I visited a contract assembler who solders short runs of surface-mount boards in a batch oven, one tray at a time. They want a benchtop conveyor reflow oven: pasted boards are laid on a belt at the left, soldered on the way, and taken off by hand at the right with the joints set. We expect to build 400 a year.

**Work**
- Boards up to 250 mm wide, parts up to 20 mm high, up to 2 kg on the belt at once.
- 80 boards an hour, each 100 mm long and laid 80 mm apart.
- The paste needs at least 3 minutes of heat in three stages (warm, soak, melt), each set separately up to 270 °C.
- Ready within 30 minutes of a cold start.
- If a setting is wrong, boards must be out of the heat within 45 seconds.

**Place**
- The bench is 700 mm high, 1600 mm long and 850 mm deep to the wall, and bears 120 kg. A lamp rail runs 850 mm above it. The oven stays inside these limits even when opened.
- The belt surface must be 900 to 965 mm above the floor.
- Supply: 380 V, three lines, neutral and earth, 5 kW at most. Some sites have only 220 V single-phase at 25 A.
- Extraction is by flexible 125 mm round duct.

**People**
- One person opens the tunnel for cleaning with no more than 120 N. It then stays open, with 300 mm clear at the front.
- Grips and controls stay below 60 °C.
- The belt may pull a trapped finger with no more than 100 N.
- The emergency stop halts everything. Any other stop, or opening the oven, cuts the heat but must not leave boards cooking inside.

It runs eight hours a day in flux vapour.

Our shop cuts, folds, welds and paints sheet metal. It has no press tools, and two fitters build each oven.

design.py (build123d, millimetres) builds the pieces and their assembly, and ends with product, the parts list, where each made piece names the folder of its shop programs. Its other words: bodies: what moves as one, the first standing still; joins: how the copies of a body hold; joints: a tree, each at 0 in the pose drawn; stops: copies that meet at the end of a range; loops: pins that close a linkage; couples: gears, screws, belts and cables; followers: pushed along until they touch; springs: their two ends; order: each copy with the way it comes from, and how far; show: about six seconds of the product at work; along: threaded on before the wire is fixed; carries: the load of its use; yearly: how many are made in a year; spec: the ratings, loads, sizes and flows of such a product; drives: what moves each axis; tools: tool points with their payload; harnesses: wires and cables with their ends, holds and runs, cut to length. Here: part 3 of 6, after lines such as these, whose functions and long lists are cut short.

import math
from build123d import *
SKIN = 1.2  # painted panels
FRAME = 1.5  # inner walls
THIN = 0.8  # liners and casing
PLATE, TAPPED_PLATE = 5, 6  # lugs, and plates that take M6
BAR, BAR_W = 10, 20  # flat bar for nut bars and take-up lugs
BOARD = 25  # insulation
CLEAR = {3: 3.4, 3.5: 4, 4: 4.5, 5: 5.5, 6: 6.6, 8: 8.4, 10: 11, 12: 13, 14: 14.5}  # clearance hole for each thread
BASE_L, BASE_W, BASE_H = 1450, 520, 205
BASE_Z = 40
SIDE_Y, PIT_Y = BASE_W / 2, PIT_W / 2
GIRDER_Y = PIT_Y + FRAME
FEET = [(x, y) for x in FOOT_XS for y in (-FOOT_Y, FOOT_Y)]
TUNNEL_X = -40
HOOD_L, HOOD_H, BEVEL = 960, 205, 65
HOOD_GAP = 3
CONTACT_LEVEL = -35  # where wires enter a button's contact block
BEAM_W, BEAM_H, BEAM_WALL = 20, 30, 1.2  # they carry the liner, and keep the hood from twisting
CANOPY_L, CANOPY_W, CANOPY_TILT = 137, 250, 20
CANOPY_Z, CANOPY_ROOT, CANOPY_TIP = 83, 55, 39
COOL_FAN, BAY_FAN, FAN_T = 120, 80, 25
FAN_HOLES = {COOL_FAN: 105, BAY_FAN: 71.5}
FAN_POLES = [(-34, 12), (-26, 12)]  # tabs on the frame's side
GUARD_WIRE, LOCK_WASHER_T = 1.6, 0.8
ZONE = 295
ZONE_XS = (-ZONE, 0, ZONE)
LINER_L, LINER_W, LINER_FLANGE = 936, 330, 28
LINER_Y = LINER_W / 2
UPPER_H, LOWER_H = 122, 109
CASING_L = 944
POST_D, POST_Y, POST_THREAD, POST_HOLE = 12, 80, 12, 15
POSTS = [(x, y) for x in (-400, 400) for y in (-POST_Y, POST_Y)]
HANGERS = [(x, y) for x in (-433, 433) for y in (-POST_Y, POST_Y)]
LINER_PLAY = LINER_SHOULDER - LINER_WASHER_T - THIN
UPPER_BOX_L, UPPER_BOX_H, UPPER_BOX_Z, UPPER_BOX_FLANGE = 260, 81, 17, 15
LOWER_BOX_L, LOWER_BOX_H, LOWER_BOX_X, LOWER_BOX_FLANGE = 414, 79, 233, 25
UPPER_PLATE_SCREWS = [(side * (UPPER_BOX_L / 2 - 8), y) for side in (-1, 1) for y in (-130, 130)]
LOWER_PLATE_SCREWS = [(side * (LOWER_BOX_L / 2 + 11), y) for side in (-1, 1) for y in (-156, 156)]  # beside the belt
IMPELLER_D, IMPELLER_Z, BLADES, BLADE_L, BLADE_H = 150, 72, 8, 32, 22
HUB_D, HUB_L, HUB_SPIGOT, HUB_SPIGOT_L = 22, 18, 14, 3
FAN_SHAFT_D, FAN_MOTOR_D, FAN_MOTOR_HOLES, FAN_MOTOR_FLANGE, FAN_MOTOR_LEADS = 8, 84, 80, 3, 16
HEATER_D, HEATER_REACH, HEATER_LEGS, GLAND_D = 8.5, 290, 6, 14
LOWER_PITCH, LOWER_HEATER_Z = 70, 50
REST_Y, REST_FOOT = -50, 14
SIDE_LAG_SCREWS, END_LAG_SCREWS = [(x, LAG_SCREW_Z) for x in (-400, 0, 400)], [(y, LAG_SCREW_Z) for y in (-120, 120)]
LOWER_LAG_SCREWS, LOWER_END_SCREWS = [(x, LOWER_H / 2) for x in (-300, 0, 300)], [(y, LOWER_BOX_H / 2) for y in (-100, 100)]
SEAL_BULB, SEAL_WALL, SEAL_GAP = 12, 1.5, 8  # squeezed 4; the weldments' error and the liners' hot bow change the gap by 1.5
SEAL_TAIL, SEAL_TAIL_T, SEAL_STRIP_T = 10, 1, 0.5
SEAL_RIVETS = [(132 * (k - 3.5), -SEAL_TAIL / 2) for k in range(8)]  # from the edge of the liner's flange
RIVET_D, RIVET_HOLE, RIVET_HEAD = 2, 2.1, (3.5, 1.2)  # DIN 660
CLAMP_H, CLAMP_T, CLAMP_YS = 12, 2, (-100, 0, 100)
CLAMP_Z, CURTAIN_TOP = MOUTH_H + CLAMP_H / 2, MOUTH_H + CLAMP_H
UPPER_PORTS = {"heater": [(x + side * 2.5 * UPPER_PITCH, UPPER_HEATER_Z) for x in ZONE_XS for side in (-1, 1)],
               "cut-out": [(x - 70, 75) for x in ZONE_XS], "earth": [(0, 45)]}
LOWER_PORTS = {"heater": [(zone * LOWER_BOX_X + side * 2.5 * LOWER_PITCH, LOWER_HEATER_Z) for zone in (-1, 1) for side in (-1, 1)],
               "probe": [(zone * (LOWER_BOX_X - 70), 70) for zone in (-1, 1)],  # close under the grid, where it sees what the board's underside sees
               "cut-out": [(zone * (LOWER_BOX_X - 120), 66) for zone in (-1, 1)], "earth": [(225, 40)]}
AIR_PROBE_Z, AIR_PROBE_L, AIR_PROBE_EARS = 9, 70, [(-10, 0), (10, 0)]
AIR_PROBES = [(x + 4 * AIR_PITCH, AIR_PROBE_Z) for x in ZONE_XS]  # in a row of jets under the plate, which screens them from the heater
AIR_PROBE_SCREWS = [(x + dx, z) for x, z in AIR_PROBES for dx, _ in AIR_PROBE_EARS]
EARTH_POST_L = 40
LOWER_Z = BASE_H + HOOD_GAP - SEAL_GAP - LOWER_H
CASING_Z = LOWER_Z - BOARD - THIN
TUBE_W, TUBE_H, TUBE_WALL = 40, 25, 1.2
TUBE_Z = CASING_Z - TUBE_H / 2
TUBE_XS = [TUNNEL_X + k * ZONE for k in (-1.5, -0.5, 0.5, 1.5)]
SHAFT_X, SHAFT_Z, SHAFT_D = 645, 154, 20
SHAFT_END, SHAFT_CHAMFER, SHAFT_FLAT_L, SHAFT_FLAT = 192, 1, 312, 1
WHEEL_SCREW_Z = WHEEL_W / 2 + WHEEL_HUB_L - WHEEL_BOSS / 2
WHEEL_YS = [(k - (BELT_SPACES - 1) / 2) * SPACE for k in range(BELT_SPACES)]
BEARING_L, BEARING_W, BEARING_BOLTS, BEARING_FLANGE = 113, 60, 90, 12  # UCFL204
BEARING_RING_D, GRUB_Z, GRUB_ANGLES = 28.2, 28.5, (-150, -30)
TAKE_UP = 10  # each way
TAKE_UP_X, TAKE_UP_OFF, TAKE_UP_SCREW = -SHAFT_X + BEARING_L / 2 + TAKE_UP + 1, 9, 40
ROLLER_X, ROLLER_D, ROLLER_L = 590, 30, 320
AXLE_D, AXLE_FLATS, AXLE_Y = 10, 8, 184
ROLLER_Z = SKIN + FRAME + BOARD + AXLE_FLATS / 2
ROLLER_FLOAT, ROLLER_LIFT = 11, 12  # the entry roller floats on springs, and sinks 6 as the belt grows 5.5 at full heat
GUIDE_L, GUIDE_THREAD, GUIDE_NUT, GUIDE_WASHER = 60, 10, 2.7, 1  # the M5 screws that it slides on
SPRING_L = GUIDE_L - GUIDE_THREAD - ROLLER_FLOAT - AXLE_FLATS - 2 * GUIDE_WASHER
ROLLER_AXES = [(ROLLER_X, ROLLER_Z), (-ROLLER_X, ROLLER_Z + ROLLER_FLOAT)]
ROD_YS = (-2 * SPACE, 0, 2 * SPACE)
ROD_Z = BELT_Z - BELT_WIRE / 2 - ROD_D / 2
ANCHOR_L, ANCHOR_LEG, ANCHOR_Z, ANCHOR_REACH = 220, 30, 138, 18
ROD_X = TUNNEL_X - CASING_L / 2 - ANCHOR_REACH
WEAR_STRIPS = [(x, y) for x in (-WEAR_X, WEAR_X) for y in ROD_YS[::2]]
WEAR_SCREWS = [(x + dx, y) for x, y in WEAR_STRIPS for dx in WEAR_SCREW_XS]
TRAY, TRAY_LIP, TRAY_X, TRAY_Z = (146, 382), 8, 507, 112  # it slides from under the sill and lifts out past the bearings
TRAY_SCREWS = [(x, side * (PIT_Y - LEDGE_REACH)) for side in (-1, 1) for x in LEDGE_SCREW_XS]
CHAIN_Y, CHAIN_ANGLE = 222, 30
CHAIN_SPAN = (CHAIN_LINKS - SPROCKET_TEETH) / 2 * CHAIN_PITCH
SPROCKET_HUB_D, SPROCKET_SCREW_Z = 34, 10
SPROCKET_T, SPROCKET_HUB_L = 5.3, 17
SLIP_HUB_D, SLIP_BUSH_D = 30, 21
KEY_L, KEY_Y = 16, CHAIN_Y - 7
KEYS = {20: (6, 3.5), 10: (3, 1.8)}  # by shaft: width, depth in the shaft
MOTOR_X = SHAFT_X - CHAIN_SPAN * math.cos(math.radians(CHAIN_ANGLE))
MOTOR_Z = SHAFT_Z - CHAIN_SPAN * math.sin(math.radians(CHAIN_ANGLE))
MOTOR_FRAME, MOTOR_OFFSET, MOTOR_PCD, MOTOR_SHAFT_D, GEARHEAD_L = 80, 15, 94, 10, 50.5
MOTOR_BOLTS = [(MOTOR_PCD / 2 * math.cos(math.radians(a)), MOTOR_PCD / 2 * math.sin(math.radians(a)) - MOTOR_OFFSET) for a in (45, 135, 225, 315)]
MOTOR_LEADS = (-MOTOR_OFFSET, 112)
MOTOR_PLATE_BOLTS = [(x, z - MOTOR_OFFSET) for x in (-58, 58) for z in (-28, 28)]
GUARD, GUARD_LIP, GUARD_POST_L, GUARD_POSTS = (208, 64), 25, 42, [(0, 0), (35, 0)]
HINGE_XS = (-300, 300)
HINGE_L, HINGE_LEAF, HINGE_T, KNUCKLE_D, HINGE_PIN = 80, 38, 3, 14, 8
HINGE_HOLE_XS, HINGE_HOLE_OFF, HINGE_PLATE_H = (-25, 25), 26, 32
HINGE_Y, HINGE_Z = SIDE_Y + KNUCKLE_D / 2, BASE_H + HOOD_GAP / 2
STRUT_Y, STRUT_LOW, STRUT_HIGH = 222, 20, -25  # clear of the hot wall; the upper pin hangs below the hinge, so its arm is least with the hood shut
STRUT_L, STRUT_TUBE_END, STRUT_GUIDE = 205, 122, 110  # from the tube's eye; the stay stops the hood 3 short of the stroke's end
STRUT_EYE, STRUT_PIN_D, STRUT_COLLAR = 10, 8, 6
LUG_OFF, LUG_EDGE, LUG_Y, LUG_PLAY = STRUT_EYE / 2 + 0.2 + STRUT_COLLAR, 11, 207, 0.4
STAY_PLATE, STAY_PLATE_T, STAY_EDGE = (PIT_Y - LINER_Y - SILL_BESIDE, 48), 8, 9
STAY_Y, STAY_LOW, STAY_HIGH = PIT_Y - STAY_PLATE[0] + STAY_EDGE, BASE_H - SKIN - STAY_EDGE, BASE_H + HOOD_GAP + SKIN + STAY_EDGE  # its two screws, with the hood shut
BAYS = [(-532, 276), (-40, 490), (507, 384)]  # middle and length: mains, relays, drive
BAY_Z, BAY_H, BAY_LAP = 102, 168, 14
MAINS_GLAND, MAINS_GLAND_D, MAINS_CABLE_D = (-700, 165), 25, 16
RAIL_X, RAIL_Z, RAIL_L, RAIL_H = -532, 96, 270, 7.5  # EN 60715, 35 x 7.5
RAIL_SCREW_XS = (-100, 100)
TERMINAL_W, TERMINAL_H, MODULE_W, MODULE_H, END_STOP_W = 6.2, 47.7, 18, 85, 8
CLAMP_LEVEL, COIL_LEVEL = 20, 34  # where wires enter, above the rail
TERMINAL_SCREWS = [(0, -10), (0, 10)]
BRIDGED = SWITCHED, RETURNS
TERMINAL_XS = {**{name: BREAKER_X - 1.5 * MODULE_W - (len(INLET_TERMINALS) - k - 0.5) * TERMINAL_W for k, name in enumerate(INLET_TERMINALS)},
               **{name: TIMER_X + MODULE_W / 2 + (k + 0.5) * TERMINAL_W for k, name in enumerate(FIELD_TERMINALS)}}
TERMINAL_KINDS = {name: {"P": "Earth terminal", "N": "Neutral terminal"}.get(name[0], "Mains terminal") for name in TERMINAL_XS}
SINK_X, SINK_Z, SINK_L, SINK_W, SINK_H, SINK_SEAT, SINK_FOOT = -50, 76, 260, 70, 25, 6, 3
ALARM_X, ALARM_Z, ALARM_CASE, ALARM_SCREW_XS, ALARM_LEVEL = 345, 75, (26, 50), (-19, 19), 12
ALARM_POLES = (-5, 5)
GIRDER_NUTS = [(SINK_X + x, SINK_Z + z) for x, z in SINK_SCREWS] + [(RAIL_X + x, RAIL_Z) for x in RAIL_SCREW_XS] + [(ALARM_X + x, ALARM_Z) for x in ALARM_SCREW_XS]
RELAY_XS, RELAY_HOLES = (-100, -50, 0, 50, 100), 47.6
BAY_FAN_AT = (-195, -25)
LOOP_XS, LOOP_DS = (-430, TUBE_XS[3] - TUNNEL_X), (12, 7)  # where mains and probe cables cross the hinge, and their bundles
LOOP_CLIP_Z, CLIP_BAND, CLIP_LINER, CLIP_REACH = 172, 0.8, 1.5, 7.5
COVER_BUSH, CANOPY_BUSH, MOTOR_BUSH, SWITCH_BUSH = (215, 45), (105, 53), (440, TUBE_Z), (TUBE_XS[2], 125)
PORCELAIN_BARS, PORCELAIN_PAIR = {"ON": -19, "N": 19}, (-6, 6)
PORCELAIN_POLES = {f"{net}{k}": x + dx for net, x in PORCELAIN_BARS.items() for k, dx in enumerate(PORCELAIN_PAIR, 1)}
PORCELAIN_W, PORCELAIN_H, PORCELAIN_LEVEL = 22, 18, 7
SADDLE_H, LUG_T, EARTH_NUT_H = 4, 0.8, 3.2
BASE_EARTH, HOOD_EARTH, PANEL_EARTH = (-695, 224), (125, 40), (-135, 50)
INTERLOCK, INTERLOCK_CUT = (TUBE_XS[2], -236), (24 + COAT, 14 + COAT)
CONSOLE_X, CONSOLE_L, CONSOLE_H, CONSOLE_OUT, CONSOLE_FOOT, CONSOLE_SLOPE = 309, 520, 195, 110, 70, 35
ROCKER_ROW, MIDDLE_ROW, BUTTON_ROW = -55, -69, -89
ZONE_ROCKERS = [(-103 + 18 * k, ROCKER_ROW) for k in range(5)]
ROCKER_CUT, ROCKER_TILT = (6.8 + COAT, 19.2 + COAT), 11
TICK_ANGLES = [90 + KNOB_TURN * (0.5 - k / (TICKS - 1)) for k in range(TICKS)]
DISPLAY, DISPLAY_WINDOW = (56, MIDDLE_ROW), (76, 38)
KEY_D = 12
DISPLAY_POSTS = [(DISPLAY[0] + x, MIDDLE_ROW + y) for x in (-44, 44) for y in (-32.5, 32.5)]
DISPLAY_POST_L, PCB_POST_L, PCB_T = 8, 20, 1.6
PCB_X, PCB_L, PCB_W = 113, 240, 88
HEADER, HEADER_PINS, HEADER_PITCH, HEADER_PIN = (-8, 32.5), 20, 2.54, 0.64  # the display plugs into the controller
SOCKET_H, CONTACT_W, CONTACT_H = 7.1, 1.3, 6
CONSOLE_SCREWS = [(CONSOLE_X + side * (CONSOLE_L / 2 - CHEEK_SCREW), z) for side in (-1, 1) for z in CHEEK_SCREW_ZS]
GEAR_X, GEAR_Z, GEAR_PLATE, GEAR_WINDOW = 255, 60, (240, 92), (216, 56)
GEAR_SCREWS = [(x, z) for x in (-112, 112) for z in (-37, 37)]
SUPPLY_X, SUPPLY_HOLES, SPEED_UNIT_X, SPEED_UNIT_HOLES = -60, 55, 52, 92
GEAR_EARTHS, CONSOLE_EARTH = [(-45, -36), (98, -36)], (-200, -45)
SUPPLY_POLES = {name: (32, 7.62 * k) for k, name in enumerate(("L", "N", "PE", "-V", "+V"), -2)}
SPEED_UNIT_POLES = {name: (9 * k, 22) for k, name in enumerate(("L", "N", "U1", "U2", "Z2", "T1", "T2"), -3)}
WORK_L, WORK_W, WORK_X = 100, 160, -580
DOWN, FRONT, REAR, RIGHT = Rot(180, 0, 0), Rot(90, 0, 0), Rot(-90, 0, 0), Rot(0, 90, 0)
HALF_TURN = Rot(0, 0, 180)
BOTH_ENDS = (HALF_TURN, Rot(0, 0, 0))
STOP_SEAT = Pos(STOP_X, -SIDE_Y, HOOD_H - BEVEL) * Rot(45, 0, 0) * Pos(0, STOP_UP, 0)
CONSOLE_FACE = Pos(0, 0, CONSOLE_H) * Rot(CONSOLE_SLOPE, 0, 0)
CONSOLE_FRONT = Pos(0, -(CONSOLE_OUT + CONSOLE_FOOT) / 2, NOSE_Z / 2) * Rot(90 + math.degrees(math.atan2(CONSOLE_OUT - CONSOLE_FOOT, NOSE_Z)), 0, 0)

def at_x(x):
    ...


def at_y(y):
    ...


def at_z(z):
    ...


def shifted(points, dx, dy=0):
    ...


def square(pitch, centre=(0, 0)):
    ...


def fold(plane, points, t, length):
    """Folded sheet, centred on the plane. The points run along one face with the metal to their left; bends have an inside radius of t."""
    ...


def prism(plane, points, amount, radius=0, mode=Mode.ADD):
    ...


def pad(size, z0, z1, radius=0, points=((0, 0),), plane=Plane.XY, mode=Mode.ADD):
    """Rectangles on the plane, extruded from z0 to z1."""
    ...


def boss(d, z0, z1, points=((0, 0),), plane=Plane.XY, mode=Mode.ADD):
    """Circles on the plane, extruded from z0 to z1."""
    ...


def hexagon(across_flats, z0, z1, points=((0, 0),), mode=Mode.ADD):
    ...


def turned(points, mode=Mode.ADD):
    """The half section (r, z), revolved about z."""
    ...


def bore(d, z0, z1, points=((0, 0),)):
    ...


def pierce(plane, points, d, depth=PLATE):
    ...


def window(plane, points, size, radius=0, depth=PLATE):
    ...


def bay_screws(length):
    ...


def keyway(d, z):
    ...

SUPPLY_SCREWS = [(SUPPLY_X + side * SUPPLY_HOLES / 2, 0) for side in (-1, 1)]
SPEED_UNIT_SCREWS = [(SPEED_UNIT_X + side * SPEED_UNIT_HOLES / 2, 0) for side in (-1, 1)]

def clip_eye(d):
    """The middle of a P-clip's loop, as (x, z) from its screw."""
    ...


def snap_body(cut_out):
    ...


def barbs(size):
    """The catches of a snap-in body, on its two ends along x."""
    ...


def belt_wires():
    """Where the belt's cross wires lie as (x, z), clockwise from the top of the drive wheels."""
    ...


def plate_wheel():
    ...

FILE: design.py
def keyed_bore(d):
    width, depth = KEYS[d]
    bore(d, -SPROCKET_HUB_L, SPROCKET_HUB_L)
    window(Plane.XY, [(d / 2 - depth + 0.1, 0)], (2 * width, width), depth=SPROCKET_HUB_L)
    boss(5, 0, 18, [(0, SPROCKET_SCREW_Z)], Plane.XZ, Mode.SUBTRACT)


def make_shaft_sprocket():
    with BuildPart() as sprocket:
        plate_wheel()
        boss(SPROCKET_HUB_D, 0, SPROCKET_HUB_L)
        keyed_bore(SHAFT_D)
    return sprocket.part


def make_motor_sprocket():
    with BuildPart() as sprocket:
        plate_wheel()
        pierce(Plane.XY, [(0, 0)], SLIP_BUSH_D)
    return sprocket.part


def make_slip_hub():
    """Its nut and disc spring squeeze the sprocket between two friction linings."""
    r, bush, face = SLIP_HUB_D / 2, SLIP_BUSH_D / 2 - 0.02, SPROCKET_T / 2
    with BuildPart() as hub:
        turned([(0, -8), (r - 3, -8), (r, -6.5), (r, -face), (bush, -face), (bush, face), (r, face), (r, SPROCKET_HUB_L), (0, SPROCKET_HUB_L)])
        hexagon(24, -13, -8)
        keyed_bore(MOTOR_SHAFT_D)
    return hub.part


def make_gearmotor():
    middle = [(0, -MOTOR_OFFSET)]
    with BuildPart() as case:
        pad((MOTOR_FRAME, MOTOR_FRAME), 0, GEARHEAD_L, 6, middle)
        boss(MOTOR_FRAME - 2, GEARHEAD_L, 128, middle)
        fillet(case.edges().group_by(Axis.Z)[-1], 5)
        boss(46, 128, 140, middle)  # tacho generator
        boss(10, -MOTOR_FRAME / 2 - 2, 0, [MOTOR_LEADS], Plane.YZ)  # the leads' grommet
        boss(34, -3, 0)
        bore(MOTOR_SHAFT_D + 0.1, -3, 20)
        bore(CLEAR[5], 0, GEARHEAD_L, MOTOR_BOLTS)
    return case.part


def make_gearmotor_shaft():
    with BuildPart() as shaft:
        boss(MOTOR_SHAFT_D, -32, 20)
        keyway(MOTOR_SHAFT_D, GIRDER_Y - KEY_Y)
    return shaft.part


def make_fan_motor():
    with BuildPart() as case:
        boss(FAN_MOTOR_D, -25, 40)
        fillet(case.edges().filter_by(GeomType.CIRCLE), 6)
        boss(30, -31, 46)
        boss(9, 0, FAN_MOTOR_D / 2 + 2, [(0, FAN_MOTOR_LEADS)], Plane.XZ)  # the leads' grommet
        with BuildSketch():
            for angle in (45, 135):
                SlotCenterToCenter(FAN_MOTOR_HOLES * math.sqrt(2), 16, rotation=angle)
        extrude(amount=FAN_MOTOR_FLANGE)
        pierce(Plane.XY, square(FAN_MOTOR_HOLES), CLEAR[4])
        bore(FAN_SHAFT_D + 0.1, -31, 40)
    return case.part


def make_fan_motor_shaft():
    tip = IMPELLER_Z - HUB_L - HOOD_H
    with BuildPart() as shaft:
        boss(FAN_SHAFT_D - 0.03, tip, 40)
        boss(56, -42, -40)  # heat slinger
        boss(16, -48, -42)
        window(at_x(FAN_SHAFT_D / 2), [(0, tip)], (FAN_SHAFT_D, 50), depth=SHAFT_FLAT)
    return shaft.part


def make_fan_frame(size):
    """The air leaves at z = 0."""
    with BuildPart() as frame:
        pad((size, size), 0, FAN_T, 6)
        bore(size - 5, 0, FAN_T)
        with BuildSketch():
            Circle(size / 4)
            for angle in (45, 135):
                Rectangle(size, 4, rotation=angle)
        extrude(amount=3)
        boss(8, 3, 16)
        bore(4.3, 0, FAN_T, square(FAN_HOLES[size]))
        pad((0.5, 2.8), -7, 0, points=FAN_POLES, plane=at_x(-size / 2))
    return frame.part


def make_fan_rotor(size):
    with BuildPart() as rotor:
        boss(size / 2, 3.1, FAN_T - 1)
        for k in range(5):
            pad((size / 4, 1.2), size / 6, size / 2 - 6, plane=Plane(Rot(0, 0, 72 * k) * Pos(0, 0, 13.5) * Rot(32, 0, 0) * Plane.YZ.location))
        bore(8.1, 3, 16)
    return rotor.part


def make_fan_guard():
    eyes = square(FAN_HOLES[COOL_FAN])
    with BuildPart() as guard:
        with BuildSketch():
            for radius in range(COOL_FAN // 2 - 3, 10, -7):
                Circle(radius)
                Circle(radius - GUARD_WIRE, mode=Mode.SUBTRACT)
            for angle in (45, 135):
                Rectangle(FAN_HOLES[COOL_FAN] * math.sqrt(2), GUARD_WIRE, rotation=angle)
            with Locations(*eyes):
                Circle(4.5)
        extrude(amount=-GUARD_WIRE)
        pierce(Plane.XY, eyes, CLEAR[4])
    return guard.part


def hinge_leaf(way, knuckles):
    """The pin lies along x; the leaf's back faces -y."""
    r = KNUCKLE_D / 2
    pad((HINGE_L, HINGE_LEAF - r - 1), r - HINGE_T, r, 3, [(0, way * (HINGE_LEAF + r + 1) / 2)], Plane.XZ)
    for x0, x1 in knuckles:
        boss(KNUCKLE_D - 0.4, x0, x1, plane=Plane.YZ)
        pad((HINGE_T, 12), x0, x1, points=[(HINGE_T / 2 - r, way * 6)], plane=Plane.YZ)
    pierce(at_y(-r), [(x, way * HINGE_HOLE_OFF) for x in HINGE_HOLE_XS], CLEAR[6])


def make_hinge_base_leaf():
    with BuildPart() as leaf:
        hinge_leaf(-1, [(-HINGE_L / 2, -18), (18, HINGE_L / 2)])
        boss(HINGE_PIN, -HINGE_L / 2 - 1, HINGE_L / 2 + 1, plane=Plane.YZ)
    return leaf.part


def make_hinge_hood_leaf():
    with BuildPart() as leaf:
        hinge_leaf(1, [(-17.8, 17.8)])
        pierce(Plane.YZ, [(0, 0)], HINGE_PIN + 0.1, HINGE_L)
    return leaf.part


def strut_eye(way):
    boss(16, -STRUT_EYE / 2, STRUT_EYE / 2, plane=Plane.YZ)
    pad((12, 20), -STRUT_EYE / 2, STRUT_EYE / 2, points=[(0, way * 10)], plane=Plane.YZ)
    pierce(Plane.YZ, [(0, 0)], STRUT_PIN_D + 0.1)


def make_gas_spring_tube():
    with BuildPart() as tube:
        turned([(0, -26), (7.5, -26), (7.5, -STRUT_GUIDE), (4.05, -STRUT_GUIDE), (4.05, -STRUT_TUBE_END), (8, -STRUT_TUBE_END), (9, 1 - STRUT_TUBE_END), (9, -22), (8, -20), (0, -20)])
        strut_eye(-1)
    return tube.part


def make_gas_spring_rod():
    piston = STRUT_L - STRUT_GUIDE
    with BuildPart() as rod:
        boss(8, 20, piston)
        boss(14.9, piston, piston + 8)
        strut_eye(1)
    return rod.part


def make_seal():
    """Its tail ends at y = 0, with the liner's flange; the hollow bulb is drawn as the hood squeezes it."""
    flat = math.pi / 2 * (SEAL_BULB - SEAL_GAP)
    with BuildPart() as seal:
        with BuildSketch(Plane.YZ):
            with Locations((-SEAL_TAIL - (SEAL_GAP + flat) / 2, -SEAL_GAP / 2)):
                SlotCenterToCenter(flat, SEAL_GAP)
                SlotCenterToCenter(flat, SEAL_GAP - 2 * SEAL_WALL, mode=Mode.SUBTRACT)
            Rectangle(SEAL_TAIL + SEAL_GAP, SEAL_TAIL_T, align=Align.MAX)
        extrude(amount=LINER_L / 2, both=True)
        pierce(Plane.XY, SEAL_RIVETS, RIVET_HOLE)  # opened with an awl
    return seal.part


# ---------------------------------------------------------------- Bought electrical units

def make_heater(pitch):
    """The glands seat on the liner at z = 0; the legs reach toward -z."""
    xs = [(k - (HEATER_LEGS - 1) / 2) * pitch for k in range(HEATER_LEGS)]
    far, near = (pitch + HEATER_D) / 2 - HEATER_REACH, -40 - pitch / 2
    glands = [(xs[0], 0), (xs[-1], 0)]
    with BuildPart() as heater:
        with BuildLine(Plane.XZ):
            for k, x in enumerate(xs):
                Line((x, near if 0 < k < HEATER_LEGS - 1 else -2), (x, far))
                if k:
                    z, way = (far, -1) if k % 2 else (near, 1)
                    ThreePointArc((x - pitch, z), (x - pitch / 2, z + way * pitch / 2), (x, z))
        with BuildSketch(Plane((xs[0], 0, -2))):
            Circle(HEATER_D / 2)
        sweep()
        hexagon(19, -5, 0, glands)
        boss(GLAND_D, 0, 15, glands)
        boss(10, 15, 27, glands)  # ceramic bushes
        pad((6.3, 0.8), 27, 36, points=glands)  # tabs, DIN 46244
    return heater.part


def make_probe():
    with BuildPart() as probe:
        turned([(0, -100), (1.5, -100), (1.5, -8), (4, -8), (4, 0), (2.5, 0), (2.5, 40), (0, 40)])
        hexagon(10, 0, 12)
    return probe.part


def make_air_probe():
    """Goes in from the tunnel, cable first; its flange lies on the liner's inner face at z = 0."""
    with BuildPart() as probe:
        turned([(0, -AIR_PROBE_L), (1.5, -AIR_PROBE_L), (1.5, 0), (2.5, 0), (2.5, 40), (0, 40)])
        pad((30, 10), -1, 0, 2)
        pierce(Plane.XY, AIR_PROBE_EARS, CLEAR[3.5])
    return probe.part


def make_cut_out():
    with BuildPart() as switch:
        boss(4, -6, 0)
        hexagon(17, 0, 4)
        boss(16, 4, 15)
        pad((0.8, 6.3), 15, 25, points=[(-5, 0), (5, 0)])
    return switch.part


def make_capacitor():
    with BuildPart() as capacitor:
        pad((37, 15), 0, 26, 1.5, [(0, 15)])
        pad((11, 16), 0, 2, 2, [(0, 2)])
        pad((0.5, 4.8), 26, 33, points=[(-6, 15), (6, 15)])
        pierce(Plane.XY, [(0, 0)], CLEAR[4])
    return capacitor.part


def make_porcelain_bar():
    """Two bridged poles, each with a clamping screw at both ends."""
    with BuildPart() as bar:
        pad((19, PORCELAIN_W - 4), PORCELAIN_LEVEL - 3, PORCELAIN_LEVEL + 4)
        boss(4.5, PORCELAIN_LEVEL, 13, [(x, y) for x in PORCELAIN_PAIR for y in (-5, 5)])
        pierce(Plane.XZ, [(x, PORCELAIN_LEVEL) for x in PORCELAIN_PAIR], 3.5, PORCELAIN_W / 2)
    return bar.part


def make_porcelain_block():
    bar, poles = make_porcelain_bar(), PORCELAIN_POLES.values()
    with BuildPart() as block:
        pad((62, PORCELAIN_W), 0, PORCELAIN_H, 2)
        bore(CLEAR[4], 0, PORCELAIN_H)
        window(at_z(PORCELAIN_H), [(0, 0)], (14, PORCELAIN_W), depth=14)
        with Locations(*[(x, 0) for x in PORCELAIN_BARS.values()]):
            add(bar, mode=Mode.SUBTRACT)
        pierce(Plane.XZ, [(x, PORCELAIN_LEVEL) for x in poles], 4, PORCELAIN_W / 2)
        bore(5, 13, PORCELAIN_H, [(x, y) for x in poles for y in (-5, 5)])
    return block.part


def make_button_body(collar):
    with BuildPart() as body:
        turned([(0, -14), (11, -14), (11, 0), (14.75, 0), (14.75, collar - 2), (13, collar), (9.1, collar), (9.1, -8), (0, -8)])
    return body.part


def make_button_cap():
    with BuildPart() as cap:
        boss(24, 11, 14)
        fillet(cap.edges().group_by(Axis.Z)[-1], 1.5)
        boss(18.1, -4, 11)
    return cap.part


def make_mushroom():
    with BuildPart() as head:
        with BuildSketch(Plane.XZ):
            with BuildLine():
                Polyline((0, 25), (0, -3), (9.05, -3), (9.05, 10), (14, 10), (20, 13), (20, 19))
                RadiusArc((20, 19), (17, 22.5), -4)
                RadiusArc((17, 22.5), (0, 25), -60)
            make_face()
        revolve(axis=Axis.Z)
    return head.part


def make_contact_block():
    with BuildPart() as block:
        boss(29, -16, 0)
        bore(22, -14, 0)
        pad((20, 38), -42, -16, 2)
        bore(6, -42, -39, [(x, y) for x in (-5, 5) for y in (-13, 13)])
        for side in (-1, 1):  # the clamps of the NO and the NC contact
            window(at_x(side * 10), [(-13, CONTACT_LEVEL), (13, CONTACT_LEVEL)], (5, 4), depth=6)
    return block.part


def make_rocker_body():
    body = snap_body(ROCKER_CUT[::-1])
    with BuildPart() as housing:
        pad((22, 10), 0, 2, 1)
        pad(body, -14, 0)
        barbs(body)
        window(Plane.XY, [(0, 0)], (17.4, 5.6), depth=4)
        pad((0.6, 4.8), -21, -14, points=[(0, 0), (7, 0)])
    return housing.part


def make_rocker():
    with BuildPart() as rocker:
        prism(at_y(2.75), [(-7.5, -1.5), (7.5, -1.5), (8, 4.5), (0, 3.2), (-8, 4.5)], 5.5)
    return rocker.part


def make_potentiometer():
    with BuildPart() as body:
        boss(24, -12, 0)
        boss(8, 0, 7)
        pad((14, 8), -4, -3, points=[(0, -15)])
        bore(6.1, -6, 7)
    return body.part


def make_potentiometer_shaft():
    with BuildPart() as shaft:
        boss(6, -6, 18)
        window(at_x(3), [(0, 18)], (6, 18), depth=1.5)
    return shaft.part


def make_knob():
    with BuildPart() as knob:
        turned([(8.5, 2.2), (15.5, 2.2), (15.5, 4.5), (12.5, 7), (11.5, 19), (10, 20.5), (0, 20.5), (0, 9), (8.5, 9)])
        bore(3, 7, 21, [(p.position.X, p.position.Y) for p in PolarLocations(12.8, 12)])
        window(Plane(Rot(0, 0, TICK_ANGLES[0]) * Pos(0, 0, 20.5)), [(8, 0)], (10, 1), depth=0.5)  # pointer
        with BuildSketch(at_z(9)):
            Circle(3)
            with Locations((3, 0)):
                Rectangle(3, 6, mode=Mode.SUBTRACT)
        extrude(amount=9, mode=Mode.SUBTRACT)
    return knob.part


def header_pins(centre):
    return shifted([((k - (HEADER_PINS - 1) / 2) * HEADER_PITCH, 0) for k in range(HEADER_PINS)], *centre)


def make_display():
    with BuildPart() as module:
        pad((93, 70), -PCB_T, 0)
        pad((83, 50), 0, 7.6)
        pierce(Plane.XY, header_pins(HEADER), 1, PCB_T)
        pierce(Plane.XY, shifted(DISPLAY_POSTS, -DISPLAY[0], -DISPLAY[1]), 3)
    return module.part


def make_display_header():
    with BuildPart() as header:
        pad((HEADER_PINS * HEADER_PITCH, HEADER_PITCH), -2.5, 0)
        window(Plane.XY, header_pins((0, 0)), (HEADER_PIN, HEADER_PIN))
    return header.part


def make_header_pin():
    with BuildPart() as pin:
        pad((HEADER_PIN, HEADER_PIN), -8.5, 3)
    return pin.part


def make_display_socket():
    with BuildPart() as socket:
        pad((HEADER_PINS * HEADER_PITCH + 0.5, HEADER_PITCH), 0, SOCKET_H)
        window(Plane.XY, header_pins((0, 0)), (CONTACT_W, CONTACT_W), depth=CONTACT_H)
        window(Plane.XY, header_pins((0, 0)), (1, 1), depth=SOCKET_H)
    return socket.part


def make_socket_contact():
    with BuildPart() as fork:
        pad((CONTACT_W, CONTACT_W), 0, CONTACT_H)
        window(at_z(CONTACT_H), [(0, 0)], (CONTACT_W, HEADER_PIN), depth=CONTACT_H - 1)
    return fork.part


def make_key_switch():
    with BuildPart() as switch:
        pad((12, 12), 0, 4)
        bore(6.1, 1.7, 4)
    return switch.part


def make_key_cap():
    with BuildPart() as cap:
        boss(KEY_D, PCB_POST_L - 4, PCB_POST_L + SKIN + 3)
        fillet(cap.edges().group_by(Axis.Z)[-1], 1.5)
        boss(6, 2, PCB_POST_L)
    return cap.part


def make_interlock():
    body = snap_body(INTERLOCK_CUT)
    with BuildPart() as switch:
        pad((28, 18), 0, 1.5, 1)
        pad(body, -28, 0)
        barbs(body)
        bore(7.1, -17, 2)
        pad((0.6, 4.8), -36, -28, points=[(-6, 0), (6, 0)])
    return switch.part


def make_interlock_plunger():
    with BuildPart() as plunger:
        boss(7, -15, HOOD_GAP)
        fillet(plunger.edges().group_by(Axis.Z)[-1], 3.4)
    return plunger.part


def make_rail():
    with BuildPart() as rail:
        fold(Plane.YZ, [(-17.5, RAIL_H - 1), (-13.5, RAIL_H - 1), (-13.5, 0), (13.5, 0), (13.5, RAIL_H - 1), (17.5, RAIL_H - 1)], 1, RAIL_L)
        pierce(Plane.XY, [(x, 0) for x in RAIL_SCREW_XS], CLEAR[4])
    return rail.part


def rail_device(width, height, shoulder, nose, depth):
    """Stands on the rail's face, with its claws behind the rail's edges."""
    half = [(17.6, 0), (17.6, -1.1), (16.9, -1.1), (17.6, -4), (height / 2, -4), (height / 2, shoulder), (nose / 2, shoulder), (nose / 2, depth)]
    prism(at_x(-width / 2), half + [(-y, z) for y, z in half[::-1]], width)


def mouths(height, points, size):
    for side in (-1, 1):
        window(at_y(side * height / 2), points, size, depth=8)


def make_terminal_bar(earth=False):
    """The metal in a rail terminal: the bar with two clamps, their screws, and a socket for a bridge's pin."""
    with BuildPart() as bar:
        pad((4.6, TERMINAL_H - 4), CLAMP_LEVEL - 5, CLAMP_LEVEL + 5)
        boss(3.8, CLAMP_LEVEL, 36, TERMINAL_SCREWS)
        boss(4.4, CLAMP_LEVEL, 36)
        bore(3, 30, 36)
        mouths(TERMINAL_H, [(0, CLAMP_LEVEL)], (3.6, 6))
        if earth:
            pad((4.6, 34), 0, CLAMP_LEVEL - 5)  # its foot bears on the rail
    return bar.part


def make_terminal(earth=False):
    with BuildPart() as terminal:
        rail_device(TERMINAL_W, TERMINAL_H, 31.5, 33.4, 42)
        add(make_terminal_bar(earth), mode=Mode.SUBTRACT)
        bore(4, 36, 42, TERMINAL_SCREWS)
        bore(3, 30, 42)
        mouths(TERMINAL_H, [(0, CLAMP_LEVEL)], (4.6, 6))
    return terminal.part


def make_terminal_bridge(ways):
    span = (ways - 1) * TERMINAL_W
    with BuildPart() as bridge:
        pad((span + 3.6, 3.6), 42, 43.5, points=[(span / 2, 0)])
        boss(3, 31, 42, [(k * TERMINAL_W, 0) for k in range(ways)])
    return bridge.part


def make_bridge_cap(ways):
    with BuildPart() as cap:
        pad((ways * TERMINAL_W, 6), 42, 45, 1, [((ways - 1) * TERMINAL_W / 2, 0)])
        add(make_terminal_bridge(ways), mode=Mode.SUBTRACT)
    return cap.part


def make_end_stop():
    with BuildPart() as stop:
        rail_device(END_STOP_W, 45, 22, 24, 30)
        bore(5, 24, 30)
    return stop.part


def make_module(modules, poles, lever=False, coil=False):
    width = modules * MODULE_W
    xs = [(k - (poles - 1) / 2) * width / poles for k in range(poles)]
    with BuildPart() as device:
        rail_device(width - 0.2, MODULE_H, 44, 45, 68 if lever else 60)
        bore(6, 38, 44, [(x, y) for x in xs for y in (-33, 33)])
        if lever:
            pad((width - 6, 6), 68, 76, 1.5, [(0, -6)])
        if coil:
            mouths(MODULE_H, [(xs[-1], COIL_LEVEL)], (4, 4))
        mouths(MODULE_H, [(x, CLAMP_LEVEL) for x in xs], (6.5, 8))
    return device.part

def make_relay():
    with BuildPart() as relay:
        pad((45, 60), 0, 23, 2)
        pad((13, 24), 3, 23, 3, [(0, -30), (0, 30)], mode=Mode.SUBTRACT)
        terminals = [(x, y) for x in (-14, 14) for y in (-22, 22)]
        pad((11, 16), 16, 23, points=terminals, mode=Mode.SUBTRACT)
        boss(7, 16, 19, terminals)
        pierce(Plane.XY, [(0, -RELAY_HOLES / 2), (0, RELAY_HOLES / 2)], CLEAR[4])
    return relay.part


def make_alarm_relay():
    with BuildPart() as relay:
        pad(ALARM_CASE, 0, 24, 2)
        pad((50, 14), 0, 3, 3)
        bore(4.5, 18, 24, [(x, side * (ALARM_CASE[1] / 2 - 5)) for x in ALARM_POLES for side in (-1, 1)])
        mouths(ALARM_CASE[1], [(x, ALARM_LEVEL) for x in ALARM_POLES], (4, 4))
        pierce(Plane.XY, [(x, 0) for x in ALARM_SCREW_XS], CLEAR[4])
    return relay.part


def make_supply():
    with BuildPart() as supply:
        pad((78, 51), 0, 28)
        window(at_z(28), [(39, 0)], (28, 51), depth=13)  # terminal ledge
        boss(5.5, 15, 17, SUPPLY_POLES.values())
        bore(3, 0, 4, shifted(SUPPLY_SCREWS, -SUPPLY_X))
    return supply.part


def make_speed_unit():
    with BuildPart() as unit:
        pad((80, 52), 0, 44, 2)
        pad((SPEED_UNIT_HOLES + 12, 16), 0, 3, 3)
        window(at_z(44), [(0, -26)], (70, 20), depth=16)  # terminal ledge
        bore(4, 26, 28, [(x, -21) for x, _ in SPEED_UNIT_POLES.values()])
        window(at_y(-26), SPEED_UNIT_POLES.values(), (4, 4), depth=8)
        window(at_z(44), [(0, 0)], (10.2, 6), depth=6)  # the potentiometer's socket
        pierce(Plane.XY, shifted(SPEED_UNIT_SCREWS, -SPEED_UNIT_X), CLEAR[4])
    return unit.part


def make_gland():
    with BuildPart() as gland:
        turned([(0, -10), (MAINS_GLAND_D / 2, -10), (MAINS_GLAND_D / 2, 10), (14.5, 22), (13, 27), (9, 30), (0, 30)])
        hexagon(30, 0, 7)
        hexagon(30, 10, 22)
        bore(MAINS_CABLE_D, -10, 30)
    return gland.part


def make_gland_nut():
    with BuildPart() as nut:
        hexagon(32, 0, 6)
        bore(MAINS_GLAND_D, 0, 6)
    return nut.part


def make_work():  # a pasted board with its chips
    with BuildPart() as work:
        pad((WORK_L, WORK_W), 0, PCB_T, 2)
        pad((14, 14), PCB_T, 3, points=[(x, y) for x in (-24, 24) for y in (-50, 0, 50)])
    return work.part


# ---------------------------------------------------------------- Where each copy stands

BASE = Pos(0, 0, BASE_Z)
TUNNEL = BASE * Pos(TUNNEL_X, 0, 0)
LOWER = TUNNEL * Pos(0, 0, LOWER_Z)
DRIP_TRAY = BASE * Pos(TRAY_X, 0, TRAY_Z)
HOOD = TUNNEL * Pos(0, 0, BASE_H + HOOD_GAP)
ROOF = HOOD * Pos(0, 0, UPPER_H)
COVER = HOOD * Pos(0, 0, HOOD_H)
HOOD_END = HOOD * at_x(HOOD_L / 2).location
STOP_BACK = HOOD * STOP_SEAT * Pos(0, 0, -SKIN)
CANOPY = HOOD * Pos(HOOD_L / 2, 0, CANOPY_Z) * Rot(0, -CANOPY_TILT, 0)
CONSOLE = BASE * Pos(CONSOLE_X, -SIDE_Y, 0)
FACE, CONSOLE_APRON = CONSOLE * CONSOLE_FACE, CONSOLE * CONSOLE_FRONT
PCB = FACE * Pos(PCB_X, MIDDLE_ROW, -SKIN - PCB_POST_L) * DOWN  # its parts face into the console

# Upright faces: x along the machine, y up, z toward the front
MIDDLE = BASE * FRONT
FRONT_WALL, REAR_WALL = MIDDLE * Pos(0, 0, SIDE_Y), MIDDLE * Pos(0, 0, -SIDE_Y)
GIRDER = MIDDLE * Pos(0, 0, -GIRDER_Y)
HOOD_BACK = HOOD * FRONT * Pos(0, 0, -SIDE_Y)
UPPER_BACK, LOWER_BACK = HOOD * FRONT * Pos(0, 0, -LINER_Y), LOWER * FRONT * Pos(0, 0, -LINER_Y)
PANELS = [REAR_WALL * Pos(x, BAY_Z, 0) for x, _ in BAYS]
GEAR = FRONT_WALL * Pos(GEAR_X, GEAR_Z, 0)
RAIL, SINK = GIRDER * Pos(RAIL_X, RAIL_Z, 0) * DOWN, GIRDER * Pos(SINK_X, SINK_Z, 0) * DOWN
ALARM = GIRDER * Pos(ALARM_X, ALARM_Z, 0) * DOWN
MOTOR = GIRDER * Pos(MOTOR_X, MOTOR_Z, 0)
CHAIN = MIDDLE * Pos(MOTOR_X, MOTOR_Z, -CHAIN_Y) * Rot(0, 0, CHAIN_ANGLE)
CHAIN_GUARD = CHAIN * Pos(CHAIN_SPAN / 2, 0, CHAIN_Y - GIRDER_Y - GUARD_POST_L - THIN)

# The shafts stand so that their teeth are in mesh
IDLER_WIRE = min((wire - Vector(-SHAFT_X, SHAFT_Z) for wire in belt_wires()), key=lambda wire: wire.X - wire.Y + 2 * wire.length)
DRIVE = MIDDLE * Pos(SHAFT_X, SHAFT_Z, 0) * Rot(0, 0, CHAIN_ANGLE + 150)
OUTPUT = MIDDLE * Pos(MOTOR_X, MOTOR_Z, 0) * Rot(0, 0, CHAIN_ANGLE + 90)
IDLER = MIDDLE * Pos(-SHAFT_X, SHAFT_Z, 0) * Rot(0, 0, math.degrees(math.atan2(IDLER_WIRE.Y, IDLER_WIRE.X)))
BEARINGS = [BASE * Pos(x, y, SHAFT_Z) * turn for x in (SHAFT_X, -SHAFT_X) for y, turn in ((-PIT_Y, HALF_TURN * FRONT), (PIT_Y, FRONT))]
BEARING_EARS = [seat * Pos(side * BEARING_BOLTS / 2, 0, 0) for seat in BEARINGS for side in (-1, 1)]
WHEELS = [shaft * Pos(0, 0, y) for shaft in (DRIVE, IDLER) for y in WHEEL_YS]
ROLLERS = [MIDDLE * Pos(*axis) for axis in ROLLER_AXES]
AXLE_ENDS = [(x, y) for x in (ROLLER_X, -ROLLER_X) for y in (-AXLE_Y, AXLE_Y)]
GUIDES = [BASE * Pos(x, y, ROLLER_Z - AXLE_FLATS / 2) for x, y in AXLE_ENDS[2:]]
SPRING_SEATS = [guide * Pos(0, 0, ROLLER_FLOAT + AXLE_FLATS + GUIDE_WASHER) for guide in GUIDES]
TAKE_UPS = [BASE * Pos(TAKE_UP_X, side * (PIT_Y - TAKE_UP_OFF), SHAFT_Z) * RIGHT for side in (-1, 1)]
ROD_FEET = [(ROD_X, y) for y in ROD_YS]
LOWER_ZONES = [LOWER * Pos(side * LOWER_BOX_X, 0, THIN) for side in (-1, 1)]
UPPER_ZONES = [HOOD * Pos(x, 0, 0) for x in ZONE_XS]
CURTAIN_SCREWS = [HOOD * turn * Pos(HOOD_L / 2, y, CLAMP_Z) * RIGHT for turn in BOTH_ENDS for y in CLAMP_YS]
SEALS = [HOOD * turn * Pos(0, LINER_Y + LINER_FLANGE, 0) for turn in BOTH_ENDS]
HINGES = [TUNNEL * Pos(x, HINGE_Y, HINGE_Z) for x in HINGE_XS]
STRUT_FEET = [TUNNEL * Pos(x, STRUT_Y, STRUT_LOW) for x in HINGE_XS]
STRUT_HEADS = [HOOD * Pos(x, STRUT_Y, STRUT_HIGH) for x in HINGE_XS]
STRUT_PINS = [eye * Pos(-LUG_OFF, 0, 0) * RIGHT for eye in STRUT_FEET + STRUT_HEADS]
STAY_SEATS = [TUNNEL * Plane((x, STAY_Y, z), x_dir=(0, 1, 0), z_dir=(-1, 0, 0)).location for x, z in ((-CASING_L / 2 - STAY_PLATE_T, STAY_LOW), (SKIN - HOOD_L / 2, STAY_HIGH))]
ROCKERS = [FACE * Pos(*point) * Rot(0, 0, 90) for point in ZONE_ROCKERS]
BAY_FAN_STUDS = square(FAN_HOLES[BAY_FAN], BAY_FAN_AT)
BRIDGES = [RAIL * Pos(TERMINAL_XS[names[0]], 0, RAIL_H) for names in BRIDGED]
EARTHS = [BASE * Pos(*BASE_EARTH), COVER * Pos(*HOOD_EARTH, -SKIN), *[GEAR * Pos(*point) for point in GEAR_EARTHS], CONSOLE * Pos(*CONSOLE_EARTH), PANELS[1] * Pos(*PANEL_EARTH, -SKIN)]
LOOP_CLIPS = [GIRDER * Pos(TUNNEL_X + x, LOOP_CLIP_Z, -BOARD) * turn * DOWN * Pos(-clip_eye(d)[0], 0, 0) for x, d, turn in zip(LOOP_XS, LOOP_DS, BOTH_ENDS)]


def on(frame, points, z=0, turn=Rot(0, 0, 0)):
    return [frame * Pos(x, y, z) * turn for x, y in points]


def each(frames, *steps):
    return [frame * step for frame in frames for step in steps]


def ends(frame, step):
    return [frame * turn * step for turn in BOTH_ENDS]


def saddles(sheet, frame, z, turn, **ties):
    """Each tie is (x, y, its bundle's diameter)."""
    return {name: (sheet, frame * Pos(x, y, z) * turn, bundle) for name, (x, y, bundle) in ties.items()}


def lag_screws(liner, side_screws, end_x, end_screws):
    """On the outer faces of a liner's side and end boards."""
    seats = on(FRONT, side_screws, LINER_Y + BOARD) + on(at_x(end_x).location, end_screws, BOARD)
    return [place for seat in seats for place in ends(liner, seat)]


def at_ports(kind, z, turn=Rot(0, 0, 0)):
    return on(LOWER_BACK, LOWER_PORTS[kind], z, turn) + on(UPPER_BACK, UPPER_PORTS.get(kind, []), z, turn)


def terminal_row(kind):
    return on(RAIL, [(x, 0) for name, x in TERMINAL_XS.items() if TERMINAL_KINDS[name] == kind], RAIL_H)


BAY_SCREWS = [place for panel, (_, length) in zip(PANELS, BAYS) for place in on(panel, bay_screws(length), -SKIN, DOWN)]
AIR_PLATE_SCREWS = ([place for zone in LOWER_ZONES for place in on(zone, LOWER_PLATE_SCREWS, LOWER_BOX_H + THIN)]
                    + [place for zone in UPPER_ZONES for place in on(zone, UPPER_PLATE_SCREWS, UPPER_BOX_Z - THIN, DOWN)])
LAG_SCREWS = (lag_screws(LOWER, LOWER_LAG_SCREWS, LOWER_BOX_X + LOWER_BOX_L / 2, shifted(LOWER_END_SCREWS, 0, THIN))
              + lag_screws(HOOD, SIDE_LAG_SCREWS, 1.5 * ZONE, END_LAG_SCREWS))

# Where the looms are tied
ALONG, ACROSS = Rot(0, 0, 0), Rot(0, 0, 90)
REAR_BEVEL = HOOD * Pos(0, SIDE_Y, HOOD_H - BEVEL) * Rot(135, 0, 0)
FLOOR_LANE, TOP_LANE, MAINS_LANE, PROBE_LANE, HATCH_LANE, END_LANE, COVER_LANE, CONSOLE_LANE, WALL_LANE, FAN_LANE = 240, 184, 20, 66, 128, 166, 78, -50, 8, 49
TIES = {
    **saddles("Trough-1", BASE, SKIN, ALONG, m1=(-612, 245, 4), m2=(-495, FLOOR_LANE, 9), m3=(-425, FLOOR_LANE, 14),
              s1=(325, FLOOR_LANE, 7), s2=(180, FLOOR_LANE, 7), s3=(80, FLOOR_LANE, 6), s4=(-20, FLOOR_LANE, 5), s5=(-120, FLOOR_LANE, 5)),
    **saddles("Trough-1", REAR_WALL, SKIN, Rot(0, 0, 55), m4=(-376, 42, 15), m5=(-305, 136, 15)),
    **saddles("Trough-1", REAR_WALL, SKIN, ALONG, m12=(242, 105, 5), m13=(295, 105, 5)),
    **saddles("Trough-1", FRONT_WALL, 0, ACROSS, c3=(SWITCH_BUSH[0], 92, 5), d5=(MOTOR_BUSH[0], 22, 7)),
    **saddles("Trough-1", FRONT_WALL, 0, ALONG, c1=(170, WALL_LANE, 7), c2=(245, WALL_LANE, 6), d1=(392, WALL_LANE, 7)),
    **saddles("Rear inner wall-1", GIRDER, 0, DOWN, m6=(-225, TOP_LANE, 14), m7=(-180, TOP_LANE, 13), m8=(-80, TOP_LANE, 12),
              m9=(20, TOP_LANE, 10), m10=(65, TOP_LANE, 9), m11=(160, TOP_LANE, 6)),
    **saddles("Rear inner wall-1", GIRDER, 0, ACROSS * DOWN, m14=(102, 125, 9), s6=(-203, 85, 3), s7=(160, 62, 3)),
    **saddles("Cross tube-4", BASE * at_x(TUBE_XS[3]).location, TUBE_W / 2, ALONG, d2=(-160, TUBE_Z, 7), d3=(-65, TUBE_Z, 7), d4=(25, TUBE_Z, 7)),
    **saddles("Hood skin-1", REAR_BEVEL, SKIN, ALONG, h1=(-235, MAINS_LANE, 12), h2=(-135, MAINS_LANE, 11), h3=(-35, MAINS_LANE, 10), h4=(60, MAINS_LANE, 10),
              h5=(160, MAINS_LANE, 9), h6=(260, MAINS_LANE, 6), h7=(360, MAINS_LANE, 6), h8=(425, MAINS_LANE, 5),
              p1=(335, PROBE_LANE, 7), p2=(195, PROBE_LANE, 5), p3=(55, PROBE_LANE, 3), p4=(-85, PROBE_LANE, 3)),
    **saddles("Hood skin-1", HOOD_BACK, SKIN, ALONG, h9=(-255, HATCH_LANE, 5), h10=(-350, HATCH_LANE, 5),
              p5=(-175, HATCH_LANE, 3), p6=(115, HATCH_LANE, 3), p7=(325, HATCH_LANE, 3)),
    **saddles("Hood skin-1", COVER, 0, ALONG, f0=(150, COVER_LANE, 7), f1=(-255, -COVER_LANE, 4), f2=(-40, -COVER_LANE, 5),
              f3=(255, -COVER_LANE, 4), f4=(30, -COVER_LANE, 4), f5=(125, -COVER_LANE, 3), f6=(-145, -COVER_LANE, 4)),
    **saddles("Hood exit end-1", HOOD_END, -SKIN, DOWN, e1=(175, END_LANE, 5), e2=(27, END_LANE, 4), e3=(-121, END_LANE, 4)),
    **saddles("Hood exit end-1", HOOD_END, -SKIN, ACROSS * DOWN, e6=(CANOPY_BUSH[0], 100, 4)),
    **saddles("Hood exit end-1", HOOD_END, 0, ALONG, e4=(65, FAN_LANE, 3), e5=(-55, FAN_LANE, 3)),
    **saddles("Console shell-1", CONSOLE, SKIN, ALONG, k3=(-110, CONSOLE_LANE, 5)),
    **saddles("Console shell-1", FACE, -SKIN, DOWN, k1=(-105, -120, 3), k2=(-35, -120, 3)),
}

PLACES = {
    # base
    "Trough": [BASE],
    "End wall": ends(BASE, Pos(BASE_L / 2, 0, 0)),
    "Front inner wall": [BASE],
    "Rear inner wall": [BASE],
    "Cross tube": on(BASE, [(x, 0) for x in TUBE_XS], TUBE_Z),
    "Chamber casing": [TUNNEL * Pos(0, 0, CASING_Z)],
    "Foot plate": on(BASE, FEET, SKIN),
    "Foot weld nut": on(BASE, FEET, SKIN + PLATE),
    "Foot": on(BASE, FEET, -BASE_Z),
    "Foot pad": on(BASE, FEET, -BASE_Z),
    "Foot locknut": on(BASE, FEET, 0, DOWN),
    "Post": on(LOWER, POSTS, -BOARD) + on(BASE, AXLE_ENDS, SKIN + FRAME) + each(LOOP_CLIPS, Pos(0, 0, -BOARD)),
    "Take-up lug": TAKE_UPS,
    "Rod anchor": [TUNNEL * Pos(-CASING_L / 2, 0, ANCHOR_Z)],
    "Infeed plate": [TUNNEL * Pos(-CASING_L / 2, 0, ROD_Z)],
    "Bearing weld nut": each(BEARING_EARS[:4], Pos(0, 0, -FRAME) * DOWN),
    "Motor weld nut": on(MOTOR, MOTOR_PLATE_BOLTS, FRAME, ACROSS),
    "Base clinch nut": each(BAY_SCREWS, Pos(0, 0, -2 * SKIN) * DOWN) + on(FRONT_WALL, CONSOLE_SCREWS, -SKIN, DOWN) + on(GEAR, GEAR_SCREWS, -SKIN, DOWN),
    "Girder clinch nut": on(GIRDER, GIRDER_NUTS, FRAME),
    "Mains panel": PANELS[:1],
    "Relay panel": PANELS[1:2],
    "Drive panel": PANELS[2:],
    "Panel washer": BAY_SCREWS,
    "Panel screw": each(BAY_SCREWS, Pos(0, 0, LOCK_WASHER_T)),
    # conveyor
    "Drive shaft": [DRIVE],
    "Idler shaft": [IDLER],
    "Belt wheel": WHEELS,
    "Wheel set screw": each(WHEELS, Pos(SHAFT_D / 2 - SHAFT_FLAT + 10, 0, WHEEL_SCREW_Z) * RIGHT),
    "Bearing housing": BEARINGS,
    "Bearing inner ring": BEARINGS,
    "Bearing grub screw": each(BEARINGS, *[Rot(0, 0, angle) * Pos(SHAFT_D / 2 + 6, 0, GRUB_Z) * RIGHT for angle in GRUB_ANGLES]),
    "Bearing washer": each(BEARING_EARS, Pos(0, 0, BEARING_FLANGE)),
    "Bearing bolt": each(BEARING_EARS, Pos(0, 0, BEARING_FLANGE + 2)),
    "Nut bar": each(BEARINGS[2:], Pos(0, 0, -FRAME - BAR)),
    "Take-up screw": each(TAKE_UPS, Pos(0, 0, TAKE_UP_SCREW - TAKE_UP - 1)),
    "Take-up locknut": each(TAKE_UPS, Pos(0, 0, BAR)),
    "Return roller": ROLLERS,
    "Roller axle": ROLLERS,
    "Axle screw": on(BASE, AXLE_ENDS[:2], ROLLER_Z + AXLE_FLATS / 2),
    "Guide screw": each(GUIDES, Pos(0, 0, GUIDE_L - GUIDE_THREAD)),
    "Guide locknut": GUIDES,
    "Guide washer": each(SPRING_SEATS, Pos(0, 0, -GUIDE_WASHER)) + each(SPRING_SEATS, Pos(0, 0, SPRING_L)),
    "Roller spring": SPRING_SEATS,
    "Guide sleeve": SPRING_SEATS,
    "Wear strip": on(BASE, WEAR_STRIPS, SKIN),
    "Wear strip screw": on(BASE, WEAR_SCREWS, 0, DOWN),
    "Tray ledge": ends(DRIP_TRAY, Pos(0, PIT_Y, -FRAME)),
    "Ledge clinch nut": on(DRIP_TRAY, TRAY_SCREWS, -FRAME, DOWN),
    "Drip tray": [DRIP_TRAY],
    "Tray screw": on(DRIP_TRAY, TRAY_SCREWS, THIN),
    "Support rod": on(BASE, ROD_FEET, ROD_Z),
    "Wire belt": [MIDDLE],
    "Motor plate": [MOTOR * Pos(0, 0, -TAPPED_PLATE)],
    "Gearmotor": [MOTOR],
    "Gearmotor shaft": [OUTPUT * Pos(0, 0, -GIRDER_Y)],
    "Gearmotor washer": on(MOTOR, MOTOR_BOLTS, GEARHEAD_L),
    "Gearmotor screw": on(MOTOR, MOTOR_BOLTS, GEARHEAD_L + 1),
    "Motor plate washer": on(MOTOR, MOTOR_PLATE_BOLTS, -TAPPED_PLATE, DOWN),
    "Motor plate screw": on(MOTOR, MOTOR_PLATE_BOLTS, -TAPPED_PLATE - 1.6, DOWN),
    "Motor key": [OUTPUT * Pos(0, 0, -KEY_Y)],
    "Shaft key": [DRIVE * Pos(0, 0, -KEY_Y)],
    "Motor sprocket": [OUTPUT * Pos(0, 0, -CHAIN_Y)],
    "Slip hub": [OUTPUT * Pos(0, 0, -CHAIN_Y)],
    "Shaft sprocket": [DRIVE * Pos(0, 0, -CHAIN_Y)],
    "Sprocket set screw": [shaft * Pos(0, -d / 2 - 6, SPROCKET_SCREW_Z - CHAIN_Y) * FRONT for shaft, d in ((OUTPUT, MOTOR_SHAFT_D), (DRIVE, SHAFT_D))],
    "Chain": [CHAIN],
    "Guard post": on(CHAIN_GUARD, GUARD_POSTS, THIN + GUARD_POST_L, DOWN),
    "Chain guard": [CHAIN_GUARD],
    "Guard screw": on(CHAIN_GUARD, GUARD_POSTS, 0, DOWN),
    # lower chamber
    "Floor insulation": [LOWER * Pos(0, 0, -BOARD)],
    "Lower front insulation": [LOWER * HALF_TURN * Pos(0, LINER_Y, 0)],
    "Lower rear insulation": [LOWER * Pos(0, LINER_Y, 0)],
    "Lower end insulation": ends(LOWER, Pos(LOWER_BOX_X + (LOWER_BOX_L + BOARD) / 2, 0, THIN)),
    "Lower liner": [LOWER],
    "Lower zone box": ends(LOWER, Pos(LOWER_BOX_X, 0, THIN)),
    "Lower heater rest": each(LOWER_ZONES, Pos(0, REST_Y, THIN)),
    "Lower heater": on(LOWER_BACK, [(side * LOWER_BOX_X, LOWER_HEATER_Z) for side in (-1, 1)], THIN, DOWN),
    "Lower air plate": each(LOWER_ZONES, Pos(0, 0, LOWER_BOX_H)),
    # in both chambers, the lower first
    "Liner washer": on(LOWER, POSTS, 2 * THIN) + on(ROOF, HANGERS, -THIN, DOWN),
    "Liner screw": on(LOWER, POSTS) + on(ROOF, HANGERS, LINER_PLAY, DOWN),
    "Earth post": at_ports("earth", 0, DOWN),
    "Earth post washer": at_ports("earth", THIN) + at_ports("earth", -EARTH_POST_L - LUG_T, DOWN),
    "Earth post nut": at_ports("earth", THIN + LOCK_WASHER_T),
    "Earth post screw": at_ports("earth", -EARTH_POST_L - LUG_T - LOCK_WASHER_T, DOWN),
    "Heater nut": at_ports("heater", 0, DOWN),
    "Thermocouple": at_ports("probe", 0, DOWN),
    "Thermocouple nut": at_ports("probe", THIN),
    "Air thermocouple": on(UPPER_BACK, AIR_PROBES, THIN, DOWN),
    "Thermocouple screw": on(UPPER_BACK, AIR_PROBE_SCREWS, THIN + 1),
    "Thermal cut-out": at_ports("cut-out", 0, DOWN),
    "Cut-out nut": at_ports("cut-out", THIN),
    "Air plate nut": each(AIR_PLATE_SCREWS, Pos(0, 0, -2 * THIN) * DOWN * ACROSS),
    "Air plate screw": AIR_PLATE_SCREWS,
    # hood
    "Hood skin": [HOOD],
    "Hood entry end": [HOOD * HALF_TURN * Pos(HOOD_L / 2, 0, 0)],
    "Hood exit end": [HOOD * Pos(HOOD_L / 2, 0, 0)],
    "Hood beam": on(COVER, [(0, -POST_Y), (0, POST_Y)], -SKIN - BEAM_H / 2),
